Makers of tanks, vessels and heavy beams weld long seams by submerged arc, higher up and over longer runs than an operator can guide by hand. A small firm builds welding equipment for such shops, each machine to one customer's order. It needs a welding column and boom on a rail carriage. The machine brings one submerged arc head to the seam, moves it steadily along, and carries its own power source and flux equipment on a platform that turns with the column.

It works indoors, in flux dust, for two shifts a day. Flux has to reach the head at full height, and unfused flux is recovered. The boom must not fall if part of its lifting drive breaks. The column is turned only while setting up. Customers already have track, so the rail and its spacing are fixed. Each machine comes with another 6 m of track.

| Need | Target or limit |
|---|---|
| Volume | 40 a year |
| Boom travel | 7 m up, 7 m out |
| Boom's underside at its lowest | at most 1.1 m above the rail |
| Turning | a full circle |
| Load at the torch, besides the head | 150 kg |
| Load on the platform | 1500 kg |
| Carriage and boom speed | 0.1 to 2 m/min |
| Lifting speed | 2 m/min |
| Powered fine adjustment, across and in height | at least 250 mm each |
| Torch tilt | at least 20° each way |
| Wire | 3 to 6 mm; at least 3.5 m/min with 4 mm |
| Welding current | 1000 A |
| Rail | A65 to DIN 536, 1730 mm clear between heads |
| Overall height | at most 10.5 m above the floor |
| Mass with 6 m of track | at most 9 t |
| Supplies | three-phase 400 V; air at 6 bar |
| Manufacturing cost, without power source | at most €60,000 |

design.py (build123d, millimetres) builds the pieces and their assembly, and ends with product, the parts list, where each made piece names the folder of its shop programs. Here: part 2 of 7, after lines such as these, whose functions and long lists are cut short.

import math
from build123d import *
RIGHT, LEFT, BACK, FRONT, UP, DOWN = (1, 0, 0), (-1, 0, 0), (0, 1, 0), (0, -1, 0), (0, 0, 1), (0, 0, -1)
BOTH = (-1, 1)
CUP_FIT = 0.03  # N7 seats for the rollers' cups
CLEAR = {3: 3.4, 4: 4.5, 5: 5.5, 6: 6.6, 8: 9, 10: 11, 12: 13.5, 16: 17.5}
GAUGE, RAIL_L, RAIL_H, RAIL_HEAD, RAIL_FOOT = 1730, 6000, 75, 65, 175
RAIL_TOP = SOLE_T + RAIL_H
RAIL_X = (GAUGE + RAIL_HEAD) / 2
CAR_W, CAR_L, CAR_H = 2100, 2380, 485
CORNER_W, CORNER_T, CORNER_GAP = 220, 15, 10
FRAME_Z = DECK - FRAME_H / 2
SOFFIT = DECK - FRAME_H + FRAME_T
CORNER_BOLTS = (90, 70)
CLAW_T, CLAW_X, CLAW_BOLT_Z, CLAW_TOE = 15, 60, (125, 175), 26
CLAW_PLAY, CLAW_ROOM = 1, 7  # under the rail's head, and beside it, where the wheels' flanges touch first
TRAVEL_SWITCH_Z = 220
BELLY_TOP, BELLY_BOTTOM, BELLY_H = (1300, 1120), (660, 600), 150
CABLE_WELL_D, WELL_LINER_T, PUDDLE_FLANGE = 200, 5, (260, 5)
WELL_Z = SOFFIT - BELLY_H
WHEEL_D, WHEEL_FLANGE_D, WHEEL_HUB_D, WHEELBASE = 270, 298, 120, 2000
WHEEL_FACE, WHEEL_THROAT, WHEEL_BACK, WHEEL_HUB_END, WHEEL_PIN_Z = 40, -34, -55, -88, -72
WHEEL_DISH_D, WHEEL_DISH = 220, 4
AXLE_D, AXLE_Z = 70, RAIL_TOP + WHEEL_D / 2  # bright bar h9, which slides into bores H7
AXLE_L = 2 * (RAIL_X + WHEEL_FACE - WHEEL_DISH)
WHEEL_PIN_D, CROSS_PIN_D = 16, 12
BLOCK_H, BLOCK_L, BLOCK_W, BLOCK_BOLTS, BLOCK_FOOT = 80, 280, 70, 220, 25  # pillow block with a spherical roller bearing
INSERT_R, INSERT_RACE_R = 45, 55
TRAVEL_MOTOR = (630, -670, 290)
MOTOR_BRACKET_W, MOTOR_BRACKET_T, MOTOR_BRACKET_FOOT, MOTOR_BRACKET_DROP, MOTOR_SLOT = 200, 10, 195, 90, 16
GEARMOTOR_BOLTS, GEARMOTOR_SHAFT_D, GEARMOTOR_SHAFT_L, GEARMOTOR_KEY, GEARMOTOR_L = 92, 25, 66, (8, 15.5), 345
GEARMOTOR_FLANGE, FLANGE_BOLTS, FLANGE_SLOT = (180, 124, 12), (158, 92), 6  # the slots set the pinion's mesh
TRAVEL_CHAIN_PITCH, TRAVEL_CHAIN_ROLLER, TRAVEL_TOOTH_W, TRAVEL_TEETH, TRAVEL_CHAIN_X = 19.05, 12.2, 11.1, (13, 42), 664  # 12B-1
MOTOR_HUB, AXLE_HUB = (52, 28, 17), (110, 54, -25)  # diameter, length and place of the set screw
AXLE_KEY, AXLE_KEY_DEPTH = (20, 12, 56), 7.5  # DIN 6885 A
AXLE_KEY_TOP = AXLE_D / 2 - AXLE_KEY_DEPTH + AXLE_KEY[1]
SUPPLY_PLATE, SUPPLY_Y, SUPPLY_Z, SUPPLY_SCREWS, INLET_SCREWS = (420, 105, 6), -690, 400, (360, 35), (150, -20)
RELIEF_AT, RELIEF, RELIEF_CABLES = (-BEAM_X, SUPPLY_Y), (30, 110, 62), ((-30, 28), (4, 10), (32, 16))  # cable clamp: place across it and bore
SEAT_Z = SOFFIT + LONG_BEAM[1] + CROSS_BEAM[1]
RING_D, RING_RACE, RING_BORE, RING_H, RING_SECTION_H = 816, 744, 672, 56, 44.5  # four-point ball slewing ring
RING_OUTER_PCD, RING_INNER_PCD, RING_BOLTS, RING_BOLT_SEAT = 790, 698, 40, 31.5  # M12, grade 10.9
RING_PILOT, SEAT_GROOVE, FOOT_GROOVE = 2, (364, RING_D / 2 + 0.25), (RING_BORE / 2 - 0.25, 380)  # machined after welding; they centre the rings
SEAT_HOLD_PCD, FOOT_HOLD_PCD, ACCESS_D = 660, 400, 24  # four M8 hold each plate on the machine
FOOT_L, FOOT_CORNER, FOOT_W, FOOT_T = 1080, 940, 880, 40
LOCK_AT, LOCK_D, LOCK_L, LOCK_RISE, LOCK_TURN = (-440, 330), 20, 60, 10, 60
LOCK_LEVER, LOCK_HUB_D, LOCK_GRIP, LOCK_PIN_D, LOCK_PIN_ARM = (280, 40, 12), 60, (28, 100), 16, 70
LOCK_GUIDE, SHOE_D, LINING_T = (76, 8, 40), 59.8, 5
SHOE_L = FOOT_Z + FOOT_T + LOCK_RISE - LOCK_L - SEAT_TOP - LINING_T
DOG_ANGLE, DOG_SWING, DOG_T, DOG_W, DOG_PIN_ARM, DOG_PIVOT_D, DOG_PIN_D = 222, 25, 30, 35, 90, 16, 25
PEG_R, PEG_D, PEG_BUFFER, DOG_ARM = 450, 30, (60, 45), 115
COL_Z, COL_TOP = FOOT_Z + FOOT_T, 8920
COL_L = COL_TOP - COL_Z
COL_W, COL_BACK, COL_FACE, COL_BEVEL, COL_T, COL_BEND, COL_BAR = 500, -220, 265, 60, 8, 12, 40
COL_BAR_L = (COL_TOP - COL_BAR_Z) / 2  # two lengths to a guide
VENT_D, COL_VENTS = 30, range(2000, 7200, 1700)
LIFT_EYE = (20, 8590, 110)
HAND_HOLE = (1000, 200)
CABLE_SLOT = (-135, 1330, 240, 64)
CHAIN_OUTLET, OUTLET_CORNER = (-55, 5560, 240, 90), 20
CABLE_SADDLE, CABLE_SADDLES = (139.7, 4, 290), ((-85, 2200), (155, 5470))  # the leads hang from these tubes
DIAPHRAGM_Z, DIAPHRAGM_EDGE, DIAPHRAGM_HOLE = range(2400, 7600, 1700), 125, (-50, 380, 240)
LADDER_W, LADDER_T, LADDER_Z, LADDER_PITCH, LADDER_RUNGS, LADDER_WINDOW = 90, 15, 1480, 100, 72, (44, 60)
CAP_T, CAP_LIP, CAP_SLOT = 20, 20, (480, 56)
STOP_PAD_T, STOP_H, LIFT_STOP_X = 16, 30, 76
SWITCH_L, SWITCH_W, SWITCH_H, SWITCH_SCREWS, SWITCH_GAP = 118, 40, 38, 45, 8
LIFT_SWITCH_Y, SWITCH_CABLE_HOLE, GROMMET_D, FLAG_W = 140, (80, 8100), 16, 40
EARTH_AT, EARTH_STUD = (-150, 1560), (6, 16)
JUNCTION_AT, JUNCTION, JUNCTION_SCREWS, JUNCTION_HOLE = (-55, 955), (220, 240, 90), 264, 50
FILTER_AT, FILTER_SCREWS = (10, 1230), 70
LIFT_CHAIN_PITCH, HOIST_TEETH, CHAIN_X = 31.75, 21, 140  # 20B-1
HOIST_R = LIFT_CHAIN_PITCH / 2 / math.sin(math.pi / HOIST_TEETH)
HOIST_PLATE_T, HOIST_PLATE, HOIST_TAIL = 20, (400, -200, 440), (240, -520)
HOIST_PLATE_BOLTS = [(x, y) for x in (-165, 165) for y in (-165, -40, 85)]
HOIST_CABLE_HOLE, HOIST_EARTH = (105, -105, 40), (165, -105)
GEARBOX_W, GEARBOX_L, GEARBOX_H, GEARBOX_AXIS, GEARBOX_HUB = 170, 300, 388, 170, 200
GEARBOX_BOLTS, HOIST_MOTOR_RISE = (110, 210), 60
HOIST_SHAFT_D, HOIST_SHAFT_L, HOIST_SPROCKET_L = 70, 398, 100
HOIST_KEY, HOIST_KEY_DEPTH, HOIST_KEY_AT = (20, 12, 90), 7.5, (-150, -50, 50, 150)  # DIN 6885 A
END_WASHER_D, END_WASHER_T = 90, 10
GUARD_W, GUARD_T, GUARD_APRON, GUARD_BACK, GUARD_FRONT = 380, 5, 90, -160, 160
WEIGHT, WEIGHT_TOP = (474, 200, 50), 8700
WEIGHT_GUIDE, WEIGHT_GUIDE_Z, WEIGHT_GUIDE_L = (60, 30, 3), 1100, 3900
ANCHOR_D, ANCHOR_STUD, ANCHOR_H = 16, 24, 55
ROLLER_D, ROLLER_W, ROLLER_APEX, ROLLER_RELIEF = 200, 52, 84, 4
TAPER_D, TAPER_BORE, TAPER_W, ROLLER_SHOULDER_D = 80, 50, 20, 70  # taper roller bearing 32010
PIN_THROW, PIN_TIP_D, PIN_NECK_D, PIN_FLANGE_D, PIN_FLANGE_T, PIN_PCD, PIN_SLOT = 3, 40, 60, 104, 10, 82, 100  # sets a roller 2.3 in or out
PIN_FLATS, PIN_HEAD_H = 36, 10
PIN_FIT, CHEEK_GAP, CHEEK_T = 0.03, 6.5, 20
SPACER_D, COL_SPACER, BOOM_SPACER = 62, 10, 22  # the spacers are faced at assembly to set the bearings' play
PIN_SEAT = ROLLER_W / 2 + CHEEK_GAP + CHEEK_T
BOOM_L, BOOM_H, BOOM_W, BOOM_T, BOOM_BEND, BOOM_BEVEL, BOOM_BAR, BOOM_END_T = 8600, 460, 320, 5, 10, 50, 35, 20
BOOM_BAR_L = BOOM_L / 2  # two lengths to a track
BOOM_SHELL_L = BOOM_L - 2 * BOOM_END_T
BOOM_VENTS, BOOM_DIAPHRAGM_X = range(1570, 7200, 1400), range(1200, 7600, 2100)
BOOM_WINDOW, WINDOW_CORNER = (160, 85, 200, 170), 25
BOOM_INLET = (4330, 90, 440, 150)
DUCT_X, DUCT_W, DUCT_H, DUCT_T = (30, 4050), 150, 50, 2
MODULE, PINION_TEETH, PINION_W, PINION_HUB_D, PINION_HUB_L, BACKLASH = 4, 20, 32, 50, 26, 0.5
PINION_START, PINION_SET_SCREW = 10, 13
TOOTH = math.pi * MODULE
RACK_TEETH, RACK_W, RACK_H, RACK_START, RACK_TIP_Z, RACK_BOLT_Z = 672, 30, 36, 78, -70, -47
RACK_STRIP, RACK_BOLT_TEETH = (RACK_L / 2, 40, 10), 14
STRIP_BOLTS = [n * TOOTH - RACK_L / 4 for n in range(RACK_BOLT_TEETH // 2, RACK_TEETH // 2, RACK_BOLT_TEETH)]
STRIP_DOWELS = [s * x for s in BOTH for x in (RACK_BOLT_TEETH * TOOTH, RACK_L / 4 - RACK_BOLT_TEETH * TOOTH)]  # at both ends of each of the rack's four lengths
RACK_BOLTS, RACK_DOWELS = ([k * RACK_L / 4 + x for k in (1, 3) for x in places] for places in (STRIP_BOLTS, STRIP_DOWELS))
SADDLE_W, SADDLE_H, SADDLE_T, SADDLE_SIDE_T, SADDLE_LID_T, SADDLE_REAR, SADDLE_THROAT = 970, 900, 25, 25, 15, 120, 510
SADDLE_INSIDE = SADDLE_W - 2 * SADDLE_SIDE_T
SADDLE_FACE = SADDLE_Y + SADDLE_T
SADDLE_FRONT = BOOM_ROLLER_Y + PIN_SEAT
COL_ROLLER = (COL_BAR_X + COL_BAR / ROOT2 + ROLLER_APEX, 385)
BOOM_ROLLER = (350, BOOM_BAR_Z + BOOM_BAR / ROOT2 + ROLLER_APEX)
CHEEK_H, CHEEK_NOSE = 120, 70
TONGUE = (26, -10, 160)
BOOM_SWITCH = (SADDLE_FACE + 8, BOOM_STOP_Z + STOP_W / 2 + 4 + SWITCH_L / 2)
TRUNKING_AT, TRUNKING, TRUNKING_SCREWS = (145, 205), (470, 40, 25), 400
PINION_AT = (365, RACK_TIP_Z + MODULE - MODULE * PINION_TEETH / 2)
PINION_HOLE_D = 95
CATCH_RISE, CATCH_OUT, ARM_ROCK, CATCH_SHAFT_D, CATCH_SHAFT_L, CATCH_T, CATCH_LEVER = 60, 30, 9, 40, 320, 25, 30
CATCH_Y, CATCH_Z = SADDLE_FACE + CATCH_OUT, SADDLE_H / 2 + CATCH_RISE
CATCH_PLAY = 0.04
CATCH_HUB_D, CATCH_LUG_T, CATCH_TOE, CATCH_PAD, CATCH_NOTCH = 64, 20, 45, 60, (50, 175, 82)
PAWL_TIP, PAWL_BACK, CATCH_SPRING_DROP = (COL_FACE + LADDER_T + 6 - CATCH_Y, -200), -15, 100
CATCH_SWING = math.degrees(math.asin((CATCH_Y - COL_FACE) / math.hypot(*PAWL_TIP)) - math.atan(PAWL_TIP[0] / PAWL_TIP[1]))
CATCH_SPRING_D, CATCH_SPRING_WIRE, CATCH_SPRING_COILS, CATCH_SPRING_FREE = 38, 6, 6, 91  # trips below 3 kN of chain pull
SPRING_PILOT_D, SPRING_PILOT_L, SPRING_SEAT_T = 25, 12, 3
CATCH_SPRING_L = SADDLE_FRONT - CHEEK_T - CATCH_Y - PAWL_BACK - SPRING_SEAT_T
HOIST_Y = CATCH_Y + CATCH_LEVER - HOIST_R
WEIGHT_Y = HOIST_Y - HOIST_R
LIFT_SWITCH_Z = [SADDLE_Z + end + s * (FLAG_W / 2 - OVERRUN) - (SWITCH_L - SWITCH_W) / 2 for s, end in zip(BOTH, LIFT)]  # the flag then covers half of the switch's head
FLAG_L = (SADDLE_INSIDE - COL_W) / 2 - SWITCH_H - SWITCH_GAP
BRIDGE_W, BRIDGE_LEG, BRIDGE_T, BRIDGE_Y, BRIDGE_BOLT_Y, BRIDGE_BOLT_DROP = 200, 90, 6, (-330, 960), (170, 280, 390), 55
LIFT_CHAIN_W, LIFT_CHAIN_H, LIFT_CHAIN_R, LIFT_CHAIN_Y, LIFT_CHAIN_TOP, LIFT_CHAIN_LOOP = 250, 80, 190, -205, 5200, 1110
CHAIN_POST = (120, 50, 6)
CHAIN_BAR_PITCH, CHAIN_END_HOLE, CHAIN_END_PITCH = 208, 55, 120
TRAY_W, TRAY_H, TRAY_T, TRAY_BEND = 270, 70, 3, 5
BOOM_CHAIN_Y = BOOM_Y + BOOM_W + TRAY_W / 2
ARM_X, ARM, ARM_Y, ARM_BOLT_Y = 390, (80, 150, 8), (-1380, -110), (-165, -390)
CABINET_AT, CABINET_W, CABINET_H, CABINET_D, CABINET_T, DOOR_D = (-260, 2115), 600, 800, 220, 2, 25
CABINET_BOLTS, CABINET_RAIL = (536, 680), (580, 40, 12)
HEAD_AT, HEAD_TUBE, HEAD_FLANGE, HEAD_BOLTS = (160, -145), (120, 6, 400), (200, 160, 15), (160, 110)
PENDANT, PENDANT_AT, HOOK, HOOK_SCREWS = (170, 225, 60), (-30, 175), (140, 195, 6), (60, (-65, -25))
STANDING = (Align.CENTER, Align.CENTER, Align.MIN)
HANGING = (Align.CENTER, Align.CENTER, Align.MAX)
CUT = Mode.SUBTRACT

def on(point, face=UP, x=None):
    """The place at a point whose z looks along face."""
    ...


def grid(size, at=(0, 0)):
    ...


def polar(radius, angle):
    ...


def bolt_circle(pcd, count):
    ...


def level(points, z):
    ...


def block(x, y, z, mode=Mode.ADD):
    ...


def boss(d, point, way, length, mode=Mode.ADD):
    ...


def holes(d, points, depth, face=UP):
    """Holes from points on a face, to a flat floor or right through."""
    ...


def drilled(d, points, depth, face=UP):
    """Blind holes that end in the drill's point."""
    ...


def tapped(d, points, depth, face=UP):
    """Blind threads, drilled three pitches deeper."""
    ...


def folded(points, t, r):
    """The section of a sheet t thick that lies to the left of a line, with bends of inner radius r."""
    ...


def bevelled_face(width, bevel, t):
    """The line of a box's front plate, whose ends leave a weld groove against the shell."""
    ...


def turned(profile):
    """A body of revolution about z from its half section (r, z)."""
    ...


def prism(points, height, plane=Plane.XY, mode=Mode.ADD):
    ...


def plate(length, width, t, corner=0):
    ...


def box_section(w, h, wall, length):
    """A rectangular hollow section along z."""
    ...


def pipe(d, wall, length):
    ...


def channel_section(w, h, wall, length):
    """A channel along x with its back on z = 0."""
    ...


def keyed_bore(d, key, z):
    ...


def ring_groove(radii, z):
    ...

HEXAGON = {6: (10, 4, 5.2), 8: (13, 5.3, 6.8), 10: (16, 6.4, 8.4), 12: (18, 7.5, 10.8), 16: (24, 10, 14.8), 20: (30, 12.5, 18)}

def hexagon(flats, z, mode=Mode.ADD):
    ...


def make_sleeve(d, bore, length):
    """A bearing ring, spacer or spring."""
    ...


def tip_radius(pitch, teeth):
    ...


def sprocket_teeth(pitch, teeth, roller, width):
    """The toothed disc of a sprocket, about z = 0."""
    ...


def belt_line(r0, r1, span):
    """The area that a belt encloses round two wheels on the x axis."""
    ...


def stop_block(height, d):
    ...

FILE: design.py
def make_well_liner():
    """Cast in; the cables twist inside it."""
    with BuildPart() as part:
        boss(CABLE_WELL_D, (0, 0, 0), UP, SEAT_Z - WELL_Z)
        boss(PUDDLE_FLANGE[0], (0, 0, BELLY_H), DOWN, PUDDLE_FLANGE[1])
        holes(CABLE_WELL_D - 2 * WELL_LINER_T, [(0, 0, 0)], SEAT_Z - WELL_Z, DOWN)
    return part.part


WHEEL_OUTSIDE = [(WHEEL_D / 2 - 3, WHEEL_FACE), (WHEEL_D / 2, WHEEL_FACE - 3), (WHEEL_D / 2, WHEEL_THROAT), (WHEEL_FLANGE_D / 2, WHEEL_THROAT - 4)]
WHEEL_INSIDE = [(WHEEL_FLANGE_D / 2, WHEEL_BACK + 2), (WHEEL_FLANGE_D / 2 - 2, WHEEL_BACK), (WHEEL_HUB_D / 2, WHEEL_BACK), (WHEEL_HUB_D / 2, WHEEL_HUB_END + 1), (WHEEL_HUB_D / 2 - 1, WHEEL_HUB_END)]
WHEEL_BORE = [(AXLE_D / 2 + 1, WHEEL_HUB_END), (AXLE_D / 2, WHEEL_HUB_END + 1), (AXLE_D / 2, WHEEL_FACE - WHEEL_DISH), (WHEEL_DISH_D / 2 - WHEEL_DISH, WHEEL_FACE - WHEEL_DISH), (WHEEL_DISH_D / 2, WHEEL_FACE)]


def make_wheel():
    """Single flange; z = 0 is the rail's middle."""
    with BuildPart() as part:
        turned(WHEEL_OUTSIDE + WHEEL_INSIDE + WHEEL_BORE)
        holes(WHEEL_PIN_D, [(WHEEL_HUB_D / 2, 0, WHEEL_PIN_Z)], WHEEL_HUB_D, RIGHT)
    return part.part


def make_axle():
    with BuildPart() as part:
        Cylinder(AXLE_D / 2, AXLE_L)
        holes(WHEEL_PIN_D, [(AXLE_D / 2, 0, s * (RAIL_X + WHEEL_PIN_Z)) for s in BOTH], AXLE_D, RIGHT)
        with BuildSketch(Plane.YZ.offset(AXLE_D / 2)):
            with Locations((0, TRAVEL_CHAIN_X + AXLE_HUB[2])):
                SlotOverall(AXLE_KEY[2], AXLE_KEY[0], rotation=90)
        extrude(amount=-AXLE_KEY_DEPTH, mode=CUT)
    return part.part


def make_pillow_block():
    """The shaft runs along z; the foot looks toward +y."""
    with BuildPart() as part:
        Cylinder(BLOCK_H - 2, 46)
        block((-BLOCK_L / 2, BLOCK_L / 2), (BLOCK_H - BLOCK_FOOT, BLOCK_H), (-BLOCK_W / 2, BLOCK_W / 2))
        block((4 - BLOCK_H, BLOCK_H - 4), (0, BLOCK_H), (-15, 15))
        Cylinder(INSERT_R + 0.03, BLOCK_W, mode=CUT)
        Cylinder(INSERT_RACE_R + 0.1, 24.1, mode=CUT)
        holes(20, [(s * BLOCK_BOLTS / 2, BLOCK_H, 0) for s in BOTH], BLOCK_FOOT, BACK)
    return part.part


INSERT_SCREWS = [Rot(0, 0, a) * on((0, -INSERT_R, 31), FRONT) for a in (-60, 60)]


def make_bearing_insert():
    with BuildPart() as part:
        turned([(AXLE_D / 2, -25), (INSERT_R, -25), (INSERT_R, -12), (INSERT_RACE_R, -12), (INSERT_RACE_R, 12), (INSERT_R, 12), (INSERT_R, 40), (AXLE_D / 2, 40)])
        with Locations(*INSERT_SCREWS):
            Cylinder(5, 12, align=HANGING, mode=CUT)
    return part.part


def make_motor_bracket():
    """z = 0 at the motor's axis; slots let the motor slide to tension the chain."""
    top = SOFFIT - TRAVEL_MOTOR[2]
    with BuildPart() as part:
        with BuildSketch(Plane.XZ):
            add(folded([(MOTOR_BRACKET_FOOT, top), (0, top), (0, -MOTOR_BRACKET_DROP)], MOTOR_BRACKET_T, 1.5 * MOTOR_BRACKET_T))
        extrude(amount=MOTOR_BRACKET_W / 2, both=True)
        with BuildSketch(Plane.YZ):
            with Locations(*grid((GEARMOTOR_BOLTS,) * 2)):
                SlotCenterToCenter(MOTOR_SLOT, 10)
            SlotCenterToCenter(MOTOR_SLOT, 40)
        extrude(amount=MOTOR_BRACKET_T, mode=CUT)
    return part.part


def make_motor_sprocket():
    d, length, screw = MOTOR_HUB
    with BuildPart() as part:
        sprocket_teeth(TRAVEL_CHAIN_PITCH, TRAVEL_TEETH[0], TRAVEL_CHAIN_ROLLER, TRAVEL_TOOTH_W)
        boss(d, (0, 0, 0), UP, length)
        keyed_bore(GEARMOTOR_SHAFT_D, GEARMOTOR_KEY, (-TRAVEL_TOOTH_W, length))
        holes(6, [(d / 2, 0, screw)], d / 2, RIGHT)
    return part.part


def make_axle_sprocket():
    d, length, screw = AXLE_HUB
    with BuildPart() as part:
        sprocket_teeth(TRAVEL_CHAIN_PITCH, TRAVEL_TEETH[1], TRAVEL_CHAIN_ROLLER, TRAVEL_TOOTH_W)
        boss(d, (0, 0, 0), DOWN, length)
        keyed_bore(AXLE_D, (AXLE_KEY[0], AXLE_KEY_TOP), (-length, TRAVEL_TOOTH_W))
        holes(10, [(d / 2, 0, screw)], d / 2, RIGHT)
    return part.part


def make_travel_chain():
    """A roller chain, drawn as its side plates and a back"""
    small, large = (tip_radius(TRAVEL_CHAIN_PITCH, n) for n in TRAVEL_TEETH)
    span = math.dist(TRAVEL_MOTOR[1:], (-WHEELBASE / 2, AXLE_Z))
    with BuildPart() as part:
        extrude(belt_line(large + 3, small + 3, span), 10, both=True)
        extrude(belt_line(large - 12, small - 12, span), 10, both=True, mode=CUT)
        extrude(belt_line(large, small, span), 6, both=True, mode=CUT)
    return part.part


def make_corner_plate():
    """y is the height above the floor."""
    with BuildPart() as part:
        with BuildSketch():
            with Locations((0, RAIL_TOP + CORNER_GAP)):
                RectangleRounded(CORNER_W, CAR_H - CORNER_GAP - 5, 8, align=(Align.CENTER, Align.MIN))
        extrude(amount=CORNER_T)
        holes(CLEAR[12], level(grid(CORNER_BOLTS, (0, FRAME_Z)), CORNER_T), CORNER_T)
        holes(12, [(s * CLAW_X, z, CORNER_T) for s in BOTH for z in CLAW_BOLT_Z], CORNER_T)
        holes(5, [(0, TRAVEL_SWITCH_Z + s * SWITCH_SCREWS / 2, CORNER_T) for s in BOTH], CORNER_T)
    return part.part


def make_claw():
    """Hooks under the rail's head."""
    under, side = RAIL_TOP - 30 - CLAW_PLAY, RAIL_HEAD / 2 + CLAW_ROOM
    with BuildPart() as part:
        prism([(CLAW_TOE, under - 18), (68, under - 18), (68, 60), (85, 100), (85, 200), (side, 200), (side, under), (CLAW_TOE, under)], CLAW_T)
        holes(CLEAR[12], [(CLAW_X, z, CLAW_T) for z in CLAW_BOLT_Z], CLAW_T)
    return part.part


def make_supply_plate():
    t = SUPPLY_PLATE[2]
    with BuildPart() as part:
        plate(*SUPPLY_PLATE, 10)
        holes(CLEAR[8], [(s * SUPPLY_SCREWS[0] / 2, SUPPLY_SCREWS[1], t) for s in BOTH], t)
        holes(6, [(s * INLET_SCREWS[0] / 2, INLET_SCREWS[1], t) for s in BOTH], t)
        with BuildSketch():
            with Locations((0, INLET_SCREWS[1])):
                SlotOverall(90, 36)
        extrude(amount=t, mode=CUT)
    return part.part


def make_supply_inlet():
    with BuildPart() as part:
        plate(INLET_SCREWS[0] + 24, 62, 6, 6)
        plate(120, 62, 62, 8)
        boss(50, (60, 0, 38), RIGHT, 8)
        holes(CLEAR[6], [(s * INLET_SCREWS[0] / 2, 0, 6) for s in BOTH], 6)
    return part.part


def make_cable_clamp():
    """Hangs from its weld plate at z = 0, and grips the leads that go to the inlet."""
    w, length, h = RELIEF
    with BuildPart() as part:
        block((-w / 2, w / 2), (-length / 2, length / 2), (-h, 0))
        for y, d in RELIEF_CABLES:
            holes(d, [(w / 2, y, -h / 2)], w, RIGHT)
    return part.part


# ---------------------------------------------------------------- Slew

def make_outer_ring():
    r, mid = RING_RACE / 2 + 0.05, RING_H / 2
    with BuildPart() as part:
        turned([(r, 0), (RING_D / 2, 0), (RING_D / 2, RING_SECTION_H), (r, RING_SECTION_H), (r, mid + 8), (r + 8, mid), (r, mid - 8)])
        points = level(bolt_circle(RING_OUTER_PCD, RING_BOLTS), RING_SECTION_H)
        holes(CLEAR[12], points, RING_SECTION_H)
        holes(20, points, RING_SECTION_H - RING_BOLT_SEAT)
    return part.part


def make_inner_ring():
    r, mid, low = RING_RACE / 2, RING_H / 2, RING_H - RING_SECTION_H
    with BuildPart() as part:
        turned([(RING_BORE / 2, low), (r, low), (r, mid - 8), (r + 8, mid), (r, mid + 8), (r, RING_H), (RING_BORE / 2, RING_H)])
        holes(12, level(bolt_circle(RING_INNER_PCD, RING_BOLTS), RING_H), RING_SECTION_H)
    return part.part


DOG_PLACE = Rot(0, 0, DOG_ANGLE) * Pos(PEG_R + DOG_ARM, 0, 0)
DOG_PINS = [tuple((DOG_PLACE * Rot(0, 0, -s * DOG_SWING) * Pos(-DOG_PIN_ARM, s * (DOG_W + DOG_PIN_D) / 2)).position)[:2] for s in BOTH]
LOCK_PLACE = Pos(*LOCK_AT, 0) * Rot(0, 0, 180)
LOCK_PIN = tuple((LOCK_PLACE * Rot(0, 0, LOCK_TURN) * Pos(LOCK_PIN_ARM, (LOCK_LEVER[1] + LOCK_PIN_D) / 2)).position)[:2]
ARM_BOLTS = [(s * ARM_X, y) for s in BOTH for y in ARM_BOLT_Y]


def make_foot_plate():
    x, y = FOOT_CORNER / 2, FOOT_W / 2
    with BuildPart() as part:
        with BuildSketch():
            with BuildLine():
                for s in BOTH:
                    ThreePointArc((s * x, -y), (s * FOOT_L / 2, 0), (s * x, y))
                    Line((-x, s * y), (x, s * y))
            make_face()
            Circle(CABLE_WELL_D / 2, mode=CUT)
        extrude(amount=FOOT_T)
        ring_groove(FOOT_GROOVE, (0, RING_PILOT))
        holes(CLEAR[12], level(bolt_circle(RING_INNER_PCD, RING_BOLTS), FOOT_T), FOOT_T)
        holes(ACCESS_D, [(RING_OUTER_PCD / 2, 0, FOOT_T)], FOOT_T)  # turned over each of the outer ring's screws to retighten it
        holes(16, level(ARM_BOLTS, FOOT_T), FOOT_T)
        holes(8, level(bolt_circle(FOOT_HOLD_PCD, 4), FOOT_T), FOOT_T)
        holes(LOCK_D, [(*LOCK_AT, FOOT_T)], FOOT_T)
        holes(LOCK_PIN_D, [(*LOCK_PIN, FOOT_T)], FOOT_T)
        holes(12, [(*polar(PEG_R + DOG_ARM, DOG_ANGLE), FOOT_T)], FOOT_T)
        holes(DOG_PIN_D, level(DOG_PINS, FOOT_T), FOOT_T)
    return part.part


def make_access_plug():
    with BuildPart() as part:
        boss(ACCESS_D + 6, (0, 0, 0), UP, 2)
        boss(ACCESS_D + 0.04, (0, 0, 0), DOWN, 12)
        holes(ACCESS_D - 4, [(0, 0, -12)], 12, DOWN)
    return part.part


def make_lock_guide():
    with BuildPart() as part:
        pipe(*LOCK_GUIDE)
    return part.part


def make_lock_shoe():
    """The lock screw presses it on the ring seat; its guide takes the braking force."""
    with BuildPart() as part:
        Cylinder(SHOE_D / 2, SHOE_L, align=STANDING)
        chamfer(part.edges().group_by(Axis.Z)[-1], 1)
    return part.part


def make_lock_lining():
    with BuildPart() as part:
        Cylinder(SHOE_D / 2 - 0.4, LINING_T, align=STANDING)
    return part.part


LOCK_FLATS = HEXAGON[LOCK_D][0] + 0.6


def make_lock_lever():
    """Sits on the lock screw's head, and is put on one flat further as the lining wears."""
    length, width, t = LOCK_LEVER
    with BuildPart() as part:
        with BuildSketch():
            Circle(LOCK_HUB_D / 2)
            with Locations((length / 2, 0)):
                SlotCenterToCenter(length, width)
        extrude(amount=t)
        hexagon(LOCK_FLATS, (0, t), CUT)
        holes(6, [(0, -LOCK_HUB_D / 2, t / 2)], LOCK_HUB_D / 2, FRONT)
        holes(10, [(length, 0, t)], t)
    return part.part


def make_lock_grip():
    d, length = LOCK_GRIP
    with BuildPart() as part:
        boss(d, (0, 0, 0), UP, length)
        fillet(part.edges().group_by(Axis.Z)[-1], d / 4)
        boss(10, (0, 0, 0), DOWN, LOCK_LEVER[2])
    return part.part


def make_stop_dog():
    """Swings aside between two pins by the width of the peg's buffer plus its own, so that the column makes a full turn."""
    with BuildPart() as part:
        block((-DOG_ARM - 14, 24), (-DOG_W / 2, DOG_W / 2), (0, DOG_T))
        holes(DOG_PIVOT_D, [(0, 0, DOG_T)], DOG_T)
    return part.part


# ---------------------------------------------------------------- Column; z = 0 is the foot plate's top

CABINET_RAIL_Z = [CABINET_AT[1] + s * CABINET_BOLTS[1] / 2 for s in BOTH]
SIDE_SCREWS = {
    5: [(LIFT_SWITCH_Y, z + s * SWITCH_SCREWS / 2) for z in LIFT_SWITCH_Z for s in BOTH] + [(FILTER_AT[0] + s * FILTER_SCREWS / 2, FILTER_AT[1]) for s in BOTH],
    6: [(JUNCTION_AT[0], JUNCTION_AT[1] + s * JUNCTION_SCREWS / 2) for s in BOTH] + [EARTH_AT],
}


def make_column_shell():
    x, edge = COL_W / 2, COL_FACE - COL_BEVEL
    with BuildPart() as part:
        with BuildSketch():
            add(folded([(-x, edge), (-x, COL_BACK), (x, COL_BACK), (x, edge)], COL_T, COL_BEND))
        extrude(amount=COL_L)
        holes(VENT_D, [(0, COL_BACK, z - COL_Z) for z in COL_VENTS], COL_T, FRONT)
        holes(HAND_HOLE[1], [(0, COL_BACK, HAND_HOLE[0] - COL_Z)], COL_T, FRONT)
        holes(LIFT_EYE[2], [(x, LIFT_EYE[0], LIFT_EYE[1] - COL_Z)], COL_W, RIGHT)
        with BuildSketch(Plane.YZ.offset(-x)):
            with Locations((CABLE_SLOT[0], CABLE_SLOT[1] - COL_Z)):
                SlotOverall(*CABLE_SLOT[2:], rotation=90)
        extrude(amount=COL_T, mode=CUT)
        with BuildSketch(Plane.YZ.offset(x)):
            with Locations((CHAIN_OUTLET[0], CHAIN_OUTLET[1] - COL_Z)):
                RectangleRounded(*CHAIN_OUTLET[2:], OUTLET_CORNER)
        extrude(amount=-COL_T, mode=CUT)
        for d, points in {**SIDE_SCREWS, GROMMET_D: [SWITCH_CABLE_HOLE], JUNCTION_HOLE: [JUNCTION_AT]}.items():
            holes(d, [(-x, y, z - COL_Z) for y, z in points], COL_T, LEFT)
    return part.part


def make_column_front():
    with BuildPart() as part:
        with BuildSketch():
            add(folded(bevelled_face(COL_W, COL_BEVEL, COL_T), COL_T, COL_BEND))
        extrude(amount=COL_L)
    return part.part


def make_column_diaphragm():
    x, back, c = COL_W / 2 - COL_T, COL_BACK + COL_T, COL_BEND + 3
    with BuildPart() as part:
        with BuildSketch():
            Polygon((c - x, back), (x - c, back), (x, back + c), (x, DIAPHRAGM_EDGE), (-x, DIAPHRAGM_EDGE), (-x, back + c), align=None)
            with Locations((0, DIAPHRAGM_HOLE[0])):
                RectangleRounded(*DIAPHRAGM_HOLE[1:], 60, mode=CUT)
        extrude(amount=COL_T)
    return part.part


def make_cable_saddle():
    with BuildPart() as part:
        pipe(*CABLE_SADDLE)
    return part.part


def make_column_guide():
    with BuildPart() as part:
        plate(COL_BAR, COL_BAR, COL_BAR_L)
    return part.part


def make_ladder_rack():
    with BuildPart() as part:
        with BuildSketch():
            Rectangle(LADDER_W, LADDER_RUNGS * LADDER_PITCH, align=(Align.CENTER, Align.MIN))
            with Locations((0, LADDER_RUNGS * LADDER_PITCH / 2)):
                with GridLocations(0, LADDER_PITCH, 1, LADDER_RUNGS):
                    RectangleRounded(*LADDER_WINDOW, 5, mode=CUT)
        extrude(amount=LADDER_T)
    return part.part


def make_weight_guide():
    with BuildPart() as part:
        channel_section(*WEIGHT_GUIDE, WEIGHT_GUIDE_L)
    return part.part


def make_column_cap():
    """Its front follows the column, so that the saddle can be lowered over it."""
    x, edge = COL_W / 2, COL_FACE - COL_BEVEL
    half = [(x + CAP_LIP, COL_BACK - CAP_LIP), (x + CAP_LIP, edge - CAP_LIP), (x - COL_BEVEL, COL_FACE)]
    with BuildPart() as part:
        with BuildSketch():
            Polygon(*half, *[(-u, v) for u, v in half[::-1]], align=None)
            with Locations((0, WEIGHT_Y)):
                Rectangle(*CAP_SLOT, mode=CUT)
        extrude(amount=CAP_T)
        holes(16, level(HOIST_PLATE_BOLTS, CAP_T), CAP_T)
        holes(HOIST_CABLE_HOLE[2], [(*HOIST_CABLE_HOLE[:2], CAP_T)], CAP_T)
    return part.part


def make_stop_pad():
    return stop_block(STOP_PAD_T, 12)


def make_end_stop():
    return stop_block(STOP_H, CLEAR[12])


def make_cabinet_rail():
    with BuildPart() as part:
        plate(*CABINET_RAIL)
        holes(8, [(s * CABINET_BOLTS[0] / 2, 0, CABINET_RAIL[2]) for s in BOTH], CABINET_RAIL[2])
    return part.part


def make_chain_post():
    with BuildPart() as part:
        box_section(*CHAIN_POST, LIFT_CHAIN_W)
        holes(6, [(CHAIN_POST[0] / 2 - CHAIN_END_HOLE, CHAIN_POST[1] / 2, (LIFT_CHAIN_W + s * CHAIN_END_PITCH) / 2) for s in BOTH], CHAIN_POST[2], BACK)
    return part.part


def make_junction_box():
    with BuildPart() as part:
        plate(*JUNCTION, 12)
        plate(40, JUNCTION_SCREWS + 20, 4, 5)
        with BuildSketch(Plane.XY.offset(JUNCTION[2] - 22)):  # the lid's seam
            Rectangle(*JUNCTION[:2])
            RectangleRounded(JUNCTION[0] - 4, JUNCTION[1] - 4, 10, mode=CUT)
        extrude(amount=2, mode=CUT)
        holes(CLEAR[6], [(0, s * JUNCTION_SCREWS / 2, 4) for s in BOTH], 4)
        holes(JUNCTION_HOLE + 6, [(0, 0, 0)], 3, DOWN)  # knock-out
    return part.part


def make_air_filter():
    with BuildPart() as part:
        plate(FILTER_SCREWS + 16, 30, 3, 4)
        plate(50, 50, 64, 4)
        boss(44, (0, -25, 36), FRONT, 110)
        boss(36, (0, 25, 36), BACK, 45)
        boss(46, (0, 0, 64), UP, 20)
        holes(CLEAR[5], [(s * FILTER_SCREWS / 2, 0, 3) for s in BOTH], 3)
    return part.part


# ---------------------------------------------------------------- Hoist; its units stand about the sprockets' axis

GEARBOX_FEET = grid(GEARBOX_BOLTS)
GEARBOX_TOP = GEARBOX_H - GEARBOX_AXIS
FIRST_STAGE = ((200, 40), (260, 30), (180, 140), (140, 90), (200, 18))  # diameter and length
HOIST_MOTOR_Y = -GEARBOX_L / 2 - sum(length for _, length in FIRST_STAGE)


def make_hoist_plate():
    (w, rear, front), (tail_w, tail) = HOIST_PLATE, HOIST_TAIL
    half = [(tail_w / 2, tail), (tail_w / 2, rear), (w / 2, rear), (w / 2, front)]
    with BuildPart() as part:
        with BuildSketch():
            Polygon(*half, *[(-u, v) for u, v in half[::-1]], align=None)
            with Locations(*grid((2 * CHAIN_X, 2 * HOIST_R), (0, HOIST_Y))):
                RectangleRounded(56, 50, 10, mode=CUT)
        extrude(amount=HOIST_PLATE_T)
        holes(CLEAR[16], level(HOIST_PLATE_BOLTS + grid(GEARBOX_BOLTS, (0, HOIST_Y)), HOIST_PLATE_T), HOIST_PLATE_T)
        holes(HOIST_CABLE_HOLE[2], [(*HOIST_CABLE_HOLE[:2], HOIST_PLATE_T)], HOIST_PLATE_T)
        holes(6, [(*HOIST_EARTH, HOIST_PLATE_T)], HOIST_PLATE_T)
    return part.part


def make_hoist_gearbox():
    """A worm reducer with a helical first stage."""
    with BuildPart() as part:
        block((-GEARBOX_W / 2, GEARBOX_W / 2), (-GEARBOX_L / 2, GEARBOX_L / 2), (-GEARBOX_AXIS, GEARBOX_TOP))
        fillet(part.edges().filter_by(Axis.X), 20)
        with Locations(*[(s * GEARBOX_W / 2, 0, z) for s in BOTH for z in (145, 170, 195)]):  # cooling ribs
            Box(20, GEARBOX_L - 60, 8)
        boss(240, (-GEARBOX_HUB / 2 + 3, 0, 0), RIGHT, GEARBOX_HUB - 6)
        y = -GEARBOX_L / 2
        for d, length in FIRST_STAGE:
            boss(d, (0, y, HOIST_MOTOR_RISE), FRONT, length)
            y -= length
        boss(95.06, (-GEARBOX_HUB / 2, 0, 0), RIGHT, GEARBOX_HUB, CUT)
        boss(120, (-20.1, 0, 0), RIGHT, 40.2, CUT)
        holes(16, level(GEARBOX_FEET, -GEARBOX_AXIS), 32, DOWN)
        holes(10, level(GEARBOX_FEET, GEARBOX_TOP), 22)
    return part.part


def make_hoist_motor():
    """Flange at z = 0; finned frame, brake under the fan cowl, terminal box."""
    with BuildPart() as part:
        boss(166, (0, 0, 0), UP, 170)
        with PolarLocations(86, 20):
            with Locations((0, 0, 10)):
                Box(14, 5, 150, align=STANDING)
        turned([(0, 165), (94, 165), (94, 240), (80, 255), (0, 255)])
        block((70, 135), (-45, 45), (25, 125))
    return part.part


def make_hoist_output():
    with BuildPart() as part:
        Cylinder(47.5, GEARBOX_HUB)
        Cylinder(59.9, 40)
        keyed_bore(HOIST_SHAFT_D, HOIST_KEYWAY, (-GEARBOX_HUB / 2, GEARBOX_HUB / 2))
    return part.part


HOIST_KEYWAY = (HOIST_KEY[0], HOIST_SHAFT_D / 2 - HOIST_KEY_DEPTH + HOIST_KEY[1])


def make_hoist_shaft():
    r = HOIST_SHAFT_D / 2
    with BuildPart() as part:
        Cylinder(r, HOIST_SHAFT_L)
        chamfer(part.edges().filter_by(GeomType.CIRCLE), 1)
        with BuildSketch(Plane.YZ.offset(r)):
            with Locations(*[(0, z) for z in HOIST_KEY_AT]):
                SlotOverall(HOIST_KEY[2], HOIST_KEY[0], rotation=90)
        extrude(amount=-HOIST_KEY_DEPTH, mode=CUT)
        for s in BOTH:
            tapped(12, [(0, 0, s * HOIST_SHAFT_L / 2)], 24, (0, 0, s))
    return part.part


def make_key(width, height, length):
    with BuildPart() as part:
        with BuildSketch():
            SlotOverall(length, width)
        extrude(amount=height)
    return part.part


def make_hoist_sprocket():
    """z = 0 is the chain's middle."""
    start = GEARBOX_HUB / 2 - CHAIN_X
    with BuildPart() as part:
        sprocket_teeth(LIFT_CHAIN_PITCH, HOIST_TEETH, 19.2, 18.5)
        boss(110, (0, 0, start), UP, HOIST_SPROCKET_L)
        keyed_bore(HOIST_SHAFT_D, HOIST_KEYWAY, (start, start + HOIST_SPROCKET_L))
    return part.part


def make_end_washer():
    with BuildPart() as part:
        pipe(END_WASHER_D, (END_WASHER_D - CLEAR[12]) / 2, END_WASHER_T)
    return part.part


def make_chain_guard():
    with BuildPart() as part:
        with BuildSketch(Plane.YZ):
            add(folded([(GUARD_FRONT, -GUARD_APRON), (GUARD_FRONT, GUARD_T), (GUARD_BACK, GUARD_T)], GUARD_T, GUARD_T))
        extrude(amount=GUARD_W / 2, both=True)
        holes(CLEAR[10], level(GEARBOX_FEET, GUARD_T), GUARD_T)
    return part.part


def make_tail_weight():
    """Keeps the chains' tails on the sprockets."""
    with BuildPart() as part:
        plate(*WEIGHT)
        tapped(ANCHOR_D, [(s * CHAIN_X, WEIGHT[1] / 2, WEIGHT[2] / 2) for s in BOTH], ANCHOR_STUD + 4, BACK)
    return part.part


def make_chain_anchor():
    with BuildPart() as part:
        boss(ANCHOR_D, (0, 0, 0), DOWN, ANCHOR_STUD)
        hexagon(24, (0, 10))
        block((-9.5, 9.5), (-13, 13), (10, ANCHOR_H))
        holes(10.2, [(9.5, 0, ANCHOR_H - 14)], 19, RIGHT)
    return part.part


# ---------------------------------------------------------------- Saddle; its plates stand about the boom's height

COL_PINS = grid((2 * COL_ROLLER[0], 2 * (COL_ROLLER[1] + PIN_THROW)))
BOOM_PINS = grid((2 * (BOOM_ROLLER[0] + PIN_THROW), 2 * BOOM_ROLLER[1]))


def pin_seat(x, y, along):
    """The bore for an eccentric pin's neck in a cheek, and the two screws of its flange."""
    holes(PIN_NECK_D, [(x, y, CHEEK_T)], CHEEK_T)
    holes(8, [(x + s * along[0] * PIN_PCD / 2, y + s * along[1] * PIN_PCD / 2, CHEEK_T) for s in BOTH], CHEEK_T)


def make_saddle_plate():
    with BuildPart() as part:
        with BuildSketch():
            Rectangle(SADDLE_INSIDE, SADDLE_H)
            with Locations((0, SADDLE_H / 2)):
                RectangleRounded(CATCH_NOTCH[0], 2 * CATCH_NOTCH[1], 12, mode=CUT)
        extrude(amount=SADDLE_T)
        holes(PIN_TIP_D, level(COL_PINS + BOOM_PINS, SADDLE_T), SADDLE_T)
        holes(PINION_HOLE_D, [(*PINION_AT, SADDLE_T)], SADDLE_T)
        holes(8, level(grid(FLANGE_BOLTS[::-1], PINION_AT), SADDLE_T), SADDLE_T)
    return part.part


def make_saddle_side():
    """x is the distance from the column's axis; the tongue meets the boom's stops."""
    top, throat, t = SADDLE_H / 2, SADDLE_THROAT / 2, SADDLE_SIDE_T
    tongue = SADDLE_FACE + TONGUE[0]
    with BuildPart() as part:
        prism([(SADDLE_REAR, -top), (SADDLE_FRONT, -top), (SADDLE_FRONT, -throat), (SADDLE_FACE, -throat), (SADDLE_FACE, TONGUE[1]), (tongue, TONGUE[1]),
               (tongue, TONGUE[2]), (SADDLE_FACE, TONGUE[2]), (SADDLE_FACE, throat), (SADDLE_FRONT, throat), (SADDLE_FRONT, top), (SADDLE_REAR, top)], t)
        holes(5, [(BOOM_SWITCH[0], BOOM_SWITCH[1] + s * SWITCH_SCREWS / 2, t) for s in BOTH], t)
        holes(5, [(TRUNKING_AT[0], TRUNKING_AT[1] + s * TRUNKING_SCREWS / 2, t) for s in BOTH], t)
        holes(10, [(y, top - BRIDGE_BOLT_DROP, t) for y in BRIDGE_BOLT_Y], t)
    return part.part


def make_switch_flag():
    """Passes the lift's limit switches."""
    with BuildPart() as part:
        plate(FLAG_W, FLAG_W, FLAG_L)
    return part.part


def make_saddle_lid():
    with BuildPart() as part:
        with BuildSketch():
            Rectangle(SADDLE_INSIDE, SADDLE_FRONT - SADDLE_FACE, align=(Align.CENTER, Align.MIN))
            RectangleRounded(CATCH_NOTCH[0], 2 * CATCH_NOTCH[2], 6, mode=CUT)
        extrude(amount=SADDLE_LID_T)
    return part.part


def make_boom_cheek():
    """Carries the outer ends of two boom roller pins; y is the distance from the boom's middle."""
    with BuildPart() as part:
        block((-SADDLE_INSIDE / 2, SADDLE_INSIDE / 2), (SADDLE_THROAT / 2, SADDLE_H / 2 - SADDLE_LID_T), (0, CHEEK_T))
        for x, y in BOOM_PINS[1::2]:
            pin_seat(x, y, (1, 0))
        holes(SPRING_PILOT_D, [(0, CATCH_Z - CATCH_SPRING_DROP, CHEEK_T)], CHEEK_T)
    return part.part


def make_column_cheek():
    """Carries the outer end of a column roller pin."""
    with BuildPart() as part:
        block((-CHEEK_NOSE, SADDLE_INSIDE / 2 - COL_ROLLER[0]), (-CHEEK_H / 2, CHEEK_H / 2), (0, CHEEK_T))
        chamfer(part.edges().filter_by(Axis.Z).group_by(Axis.X)[0], 25)
        pin_seat(0, 0, (0, 1))
    return part.part


ROLLER_FLANK = [(ROLLER_D / 2, ROLLER_D / 2 - ROLLER_APEX), (ROLLER_APEX + ROLLER_RELIEF / 2, ROLLER_RELIEF / 2)]
ROLLER_RIM = [(ROLLER_D / 2 - 1.5, ROLLER_W / 2), (ROLLER_D / 2, ROLLER_W / 2 - 1.5)]
ROLLER_BORE = TAPER_D - CUP_FIT
ROLLER_SEAT = [(ROLLER_BORE / 2 + 1, ROLLER_W / 2), (ROLLER_BORE / 2, ROLLER_W / 2 - 1), (ROLLER_BORE / 2, ROLLER_W / 2 - TAPER_W), (ROLLER_SHOULDER_D / 2, ROLLER_W / 2 - TAPER_W)]


def make_guide_roller():
    half = ROLLER_SEAT[::-1] + ROLLER_RIM + ROLLER_FLANK + [(ROLLER_APEX - ROLLER_RELIEF / 2, ROLLER_RELIEF / 2)]
    with BuildPart() as part:
        turned(half + [(r, -z) for r, z in half[::-1]])
    return part.part

PIN_TIP_END, PIN_JOURNAL_END = -(ROLLER_W / 2 + BOOM_SPACER + SADDLE_T), 0.5 - ROLLER_W / 2


def make_roller_pin():
    """Tip, neck and flange lie on z; the journal is thrown toward -x. z = 0 is the roller's middle."""
    tip, neck = (PIN_TIP_D - PIN_FIT) / 2, (PIN_NECK_D - PIN_FIT) / 2
    with BuildPart() as part:
        turned([(0, PIN_TIP_END), (tip - 1, PIN_TIP_END), (tip, PIN_TIP_END + 1), (tip, ROLLER_W / 2), (neck, ROLLER_W / 2), (neck, PIN_SEAT),
                (PIN_FLANGE_D / 2, PIN_SEAT), (PIN_FLANGE_D / 2, PIN_SEAT + PIN_FLANGE_T), (0, PIN_SEAT + PIN_FLANGE_T)])
        with Locations((-PIN_THROW, 0, PIN_JOURNAL_END)):
            journal = Cylinder(TAPER_BORE / 2, ROLLER_W / 2 - PIN_JOURNAL_END, align=STANDING, mode=Mode.PRIVATE)
        add(Solid(journal.solid().wrapped).chamfer(1, None, journal.edges().filter_by(GeomType.CIRCLE).sort_by(Axis.Z)[:1]))
        with BuildSketch(Plane.XY.offset(PIN_SEAT)):
            for middle in (0, 180):
                SlotArc(Edge.make_circle(PIN_PCD / 2, start_angle=middle - PIN_SLOT / 2, end_angle=middle + PIN_SLOT / 2), CLEAR[8])
        extrude(amount=PIN_FLANGE_T, mode=CUT)
        hexagon(PIN_FLATS, (PIN_SEAT + PIN_FLANGE_T, PIN_SEAT + PIN_FLANGE_T + PIN_HEAD_H))
    return part.part


def make_bearing_cup():
    with BuildPart() as part:
        turned([(31, 0), (TAPER_D / 2, 0), (TAPER_D / 2, TAPER_W), (35, TAPER_W)])
    return part.part


def make_bearing_cone():
    with BuildPart() as part:
        turned([(TAPER_BORE / 2, 0), (30.98, 0), (34.98, TAPER_W), (TAPER_BORE / 2, TAPER_W)])
    return part.part


SPACER_BORE = PIN_TIP_D + 0.5


def make_column_spacer():
    return make_sleeve(SPACER_D, SPACER_BORE, COL_SPACER)


def make_boom_spacer():
    return make_sleeve(SPACER_D, SPACER_BORE, BOOM_SPACER)


def make_catch_lug():
    with BuildPart() as part:
        with BuildSketch():
            Polygon((2 - CATCH_OUT, -CATCH_RISE), (CATCH_TOE + 15, -CATCH_RISE), (CATCH_HUB_D / 2, 0), (2 - CATCH_OUT, 0), align=None)
            Circle(CATCH_HUB_D / 2 + 4)
        extrude(amount=CATCH_LUG_T)
        holes(CATCH_SHAFT_D, [(0, 0, CATCH_LUG_T)], CATCH_LUG_T)
    return part.part


def make_catch_shaft():
    r = CATCH_SHAFT_D / 2 - CATCH_PLAY
    with BuildPart() as part:
        Cylinder(r, CATCH_SHAFT_L)
        chamfer(part.edges().filter_by(GeomType.CIRCLE), 1)
        holes(CROSS_PIN_D, [(r, 0, z) for z in (-CHAIN_X, 0, CHAIN_X)], 2 * r, RIGHT)
    return part.part


def make_chain_arm():
    """The chain lifts it onto its heel; without the chain's pull the spring rocks it, and the pawl enters the ladder."""
    swing = math.radians(ARM_ROCK)
    toe = (CATCH_TOE * math.sin(swing) - CATCH_RISE) / math.cos(swing)
    with BuildPart() as part:
        prism([(-CATCH_OUT, -CATCH_RISE), (-12, -CATCH_RISE), (CATCH_TOE, toe), (CATCH_TOE + 3, toe + 8), (CATCH_TOE + 3, CATCH_PAD), (5, CATCH_PAD), (-CATCH_OUT, 25)], CATCH_T)
        holes(CATCH_SHAFT_D, [(0, 0, CATCH_T)], CATCH_T)
        holes(CROSS_PIN_D, [(CATCH_TOE + 3, 0, CATCH_T / 2)], 100, RIGHT)
        tapped(ANCHOR_D, [(CATCH_LEVER, CATCH_PAD, CATCH_T / 2)], ANCHOR_STUD + 3, BACK)
    return part.part


def make_pawl():
    """Its nose rests against the column's face and lies flat on a rung."""
    (x, y), r = PAWL_TIP, CATCH_HUB_D / 2
    heel = y + (PAWL_BACK - x) * math.tan(math.radians(CATCH_SWING))
    with BuildPart() as part:
        prism([(x, y), (PAWL_BACK, heel), (PAWL_BACK, -80), (r, -20), (r, 18), (14, r), (-14, r), (-r, 18), (-r, -15), (x + 15, y + 25), (x, y + 10)], CATCH_T)
        holes(CATCH_SHAFT_D, [(0, 0, CATCH_T)], CATCH_T)
        holes(CROSS_PIN_D, [(r, 0, CATCH_T / 2)], 2 * r, RIGHT)
        drilled(CROSS_PIN_D, [(PAWL_BACK, -CATCH_SPRING_DROP, CATCH_T / 2)], SPRING_PILOT_L + 3, RIGHT)
    return part.part


SHANK_R = CROSS_PIN_D / 2 - 0.04
SPRING_SEAT_SHANK = [(SHANK_R - 1, -SPRING_PILOT_L), (SHANK_R, 1 - SPRING_PILOT_L), (SHANK_R, 0), (CATCH_SPRING_D / 2, 0)]
SPRING_SEAT_PILOT = [(SPRING_PILOT_D / 2 - 2, SPRING_SEAT_T + SPRING_PILOT_L), (SPRING_PILOT_D / 2, SPRING_SEAT_T + SPRING_PILOT_L - 2), (SPRING_PILOT_D / 2, SPRING_SEAT_T), (CATCH_SPRING_D / 2, SPRING_SEAT_T)]


def make_spring_seat():
    """Its shank is set in the pawl's back, at z = 0, with retaining compound."""
    with BuildPart() as part:
        turned([(0, -SPRING_PILOT_L), *SPRING_SEAT_SHANK, *SPRING_SEAT_PILOT[::-1], (0, SPRING_SEAT_T + SPRING_PILOT_L)])
    return part.part


def make_catch_spring():
    return make_sleeve(CATCH_SPRING_D, CATCH_SPRING_D - 2 * CATCH_SPRING_WIRE, CATCH_SPRING_L)


def make_pinion():
    """z = 0 is the hub's end."""
    pitch = MODULE * PINION_TEETH / 2
    base, root, tip = pitch * math.cos(math.radians(20)), pitch - 1.25 * MODULE, pitch + MODULE
    involute = lambda r: math.degrees(math.tan(math.acos(base / r)) - math.acos(base / r))
    half = lambda r: math.degrees((TOOTH - 2 * BACKLASH) / 4 / pitch) + involute(pitch) - involute(r)
    radii, step, foot = [base + (tip - base) * k / 5 for k in range(6)], 360 / PINION_TEETH, half(base) + 1.5
    with BuildPart() as part:
        with BuildSketch(Plane.XY.offset(PINION_HUB_L)):
            with BuildLine():
                for a in (k * step for k in range(PINION_TEETH)):
                    for s in BOTH:
                        ThreePointArc(polar(root, a + s * foot), polar(root + 1, a + s * (half(base) + 0.3)), polar(base, a + s * half(base)))
                        Spline(*[polar(r, a + s * half(r)) for r in radii])
                    ThreePointArc(polar(tip, a - half(tip)), polar(tip, a), polar(tip, a + half(tip)))
                    Line(polar(root, a + foot), polar(root, a + step - foot))
            make_face()
        extrude(amount=PINION_W)
        boss(PINION_HUB_D, (0, 0, 0), UP, PINION_HUB_L)
        keyed_bore(GEARMOTOR_SHAFT_D, GEARMOTOR_KEY, (0, PINION_HUB_L + PINION_W))
        holes(6, [(PINION_HUB_D / 2, 0, PINION_SET_SCREW)], 12, RIGHT)
    return part.part


def make_chain_bridge():
    """Carries the moving ends of both cable chains; z = 0 is its top."""
    z = -BRIDGE_BOLT_DROP
    with BuildPart() as part:
        with BuildSketch(Plane.XZ.offset(-BRIDGE_Y[1])):
            add(folded([(BRIDGE_W, -BRIDGE_LEG), (BRIDGE_W, 0), (0, 0), (0, -BRIDGE_LEG)], BRIDGE_T, 8))
        extrude(amount=BRIDGE_Y[1] - BRIDGE_Y[0])
        holes(CLEAR[10], [(0, y, z) for y in BRIDGE_BOLT_Y], BRIDGE_T, LEFT)
        holes(30, [(BRIDGE_W, y, z) for y in BRIDGE_BOLT_Y], BRIDGE_T, RIGHT)  # for the driver
        holes(6, [(BRIDGE_W, LIFT_CHAIN_Y + s * CHAIN_END_PITCH / 2, -CHAIN_END_HOLE) for s in BOTH], BRIDGE_T, RIGHT)
        holes(6, [(BRIDGE_W / 2 + CHAIN_END_HOLE, BOOM_CHAIN_Y + s * CHAIN_END_PITCH / 2, 0) for s in BOTH], BRIDGE_T)
    return part.part


def make_trunking():
    with BuildPart() as part:
        plate(*TRUNKING)
        holes(CLEAR[5], [(s * TRUNKING_SCREWS / 2, 0, TRUNKING[2]) for s in BOTH], TRUNKING[2])
        holes(12, [(s * TRUNKING_SCREWS / 2, 0, TRUNKING[2]) for s in BOTH], TRUNKING[2] - 3)
    return part.part


# ---------------------------------------------------------------- Boom; x from the tip, y from the face toward the column

RACK_BOLT_X, RACK_DOWEL_X = ([RACK_START + x for x in places] for places in (RACK_BOLTS, RACK_DOWELS))
HOOK_BOLTS = [(PENDANT_AT[0] + HOOK_SCREWS[0], PENDANT_AT[1] + z) for z in HOOK_SCREWS[1]]


def make_boom_shell():
    top = BOOM_H / 2
    with BuildPart() as part:
        with BuildSketch(Plane.YZ.offset(BOOM_END_T)):
            add(folded([(BOOM_BEVEL, -top), (BOOM_W, -top), (BOOM_W, top), (BOOM_BEVEL, top)], BOOM_T, BOOM_BEND))
        extrude(amount=BOOM_SHELL_L)
        holes(VENT_D, [(x, BOOM_W, 0) for x in BOOM_VENTS if abs(x - BOOM_INLET[0]) > BOOM_INLET[2]], BOOM_T, BACK)
        with BuildSketch(Plane.XZ.offset(-BOOM_W)):
            with Locations(BOOM_INLET[:2]):
                SlotOverall(*BOOM_INLET[2:])
        extrude(amount=BOOM_T, mode=CUT)
    return part.part


def make_boom_front():
    with BuildPart() as part:
        with BuildSketch(Plane.YZ.offset(BOOM_END_T)):
            add(folded([(-v, u) for u, v in bevelled_face(BOOM_H, BOOM_BEVEL, BOOM_T)], BOOM_T, BOOM_BEND))
        extrude(amount=BOOM_SHELL_L)
        holes(VENT_D, [(x, 0, 0) for x in BOOM_VENTS], BOOM_T, FRONT)
        holes(CLEAR[8], [(x, 0, RACK_BOLT_Z) for x in RACK_BOLT_X], BOOM_T, FRONT)
        holes(8, [(x, 0, RACK_BOLT_Z) for x in RACK_DOWEL_X], BOOM_T, FRONT)
    return part.part


def boom_outline(inset, bevel, corner):
    """The boom's section less inset all round, with the cable window."""
    top, back = BOOM_H / 2 - inset, BOOM_W - inset
    half = [(inset, top - bevel), (inset + bevel, top), (back - corner, top), (back, top - corner)]
    with BuildSketch() as outline:
        Polygon(*half, *[(y, -z) for y, z in half[::-1]], align=None)
        with Locations(BOOM_WINDOW[:2]):
            RectangleRounded(*BOOM_WINDOW[2:], WINDOW_CORNER, mode=CUT)
    return outline.sketch


def make_boom_end():
    with BuildPart() as part:
        extrude(boom_outline(0, BOOM_BEVEL, 6), BOOM_END_T)
        holes(12, level(grid(HEAD_BOLTS, HEAD_AT), BOOM_END_T), BOOM_END_T)
        holes(6, level(HOOK_BOLTS, BOOM_END_T), BOOM_END_T)
    return part.part


def make_boom_diaphragm():
    with BuildPart() as part:
        extrude(boom_outline(BOOM_T, BOOM_BEVEL + 5, BOOM_BEND + 4), BOOM_T)
        with Locations((BOOM_T, RACK_BOLT_Z)):  # for the rack's backing strip
            Box(2 * RACK_STRIP[2] + 16, RACK_STRIP[1] + 16, 2 * BOOM_T, mode=CUT)
    return part.part


def make_cable_duct():
    """The leads lie in it through the diaphragms' windows."""
    with BuildPart() as part:
        with BuildSketch(Plane.YZ):
            add(folded([(-DUCT_W / 2, DUCT_H), (-DUCT_W / 2, 0), (DUCT_W / 2, 0), (DUCT_W / 2, DUCT_H)], DUCT_T, TRAY_BEND))
        extrude(amount=DUCT_X[1] - DUCT_X[0])
    return part.part


def make_boom_track():
    with BuildPart() as part:
        plate(BOOM_BAR, BOOM_BAR, BOOM_BAR_L)
    return part.part


def make_rack_strip():
    with BuildPart() as part:
        plate(*RACK_STRIP)
        holes(8, [(x, 0, RACK_STRIP[2]) for x in STRIP_BOLTS + STRIP_DOWELS], RACK_STRIP[2])
    return part.part
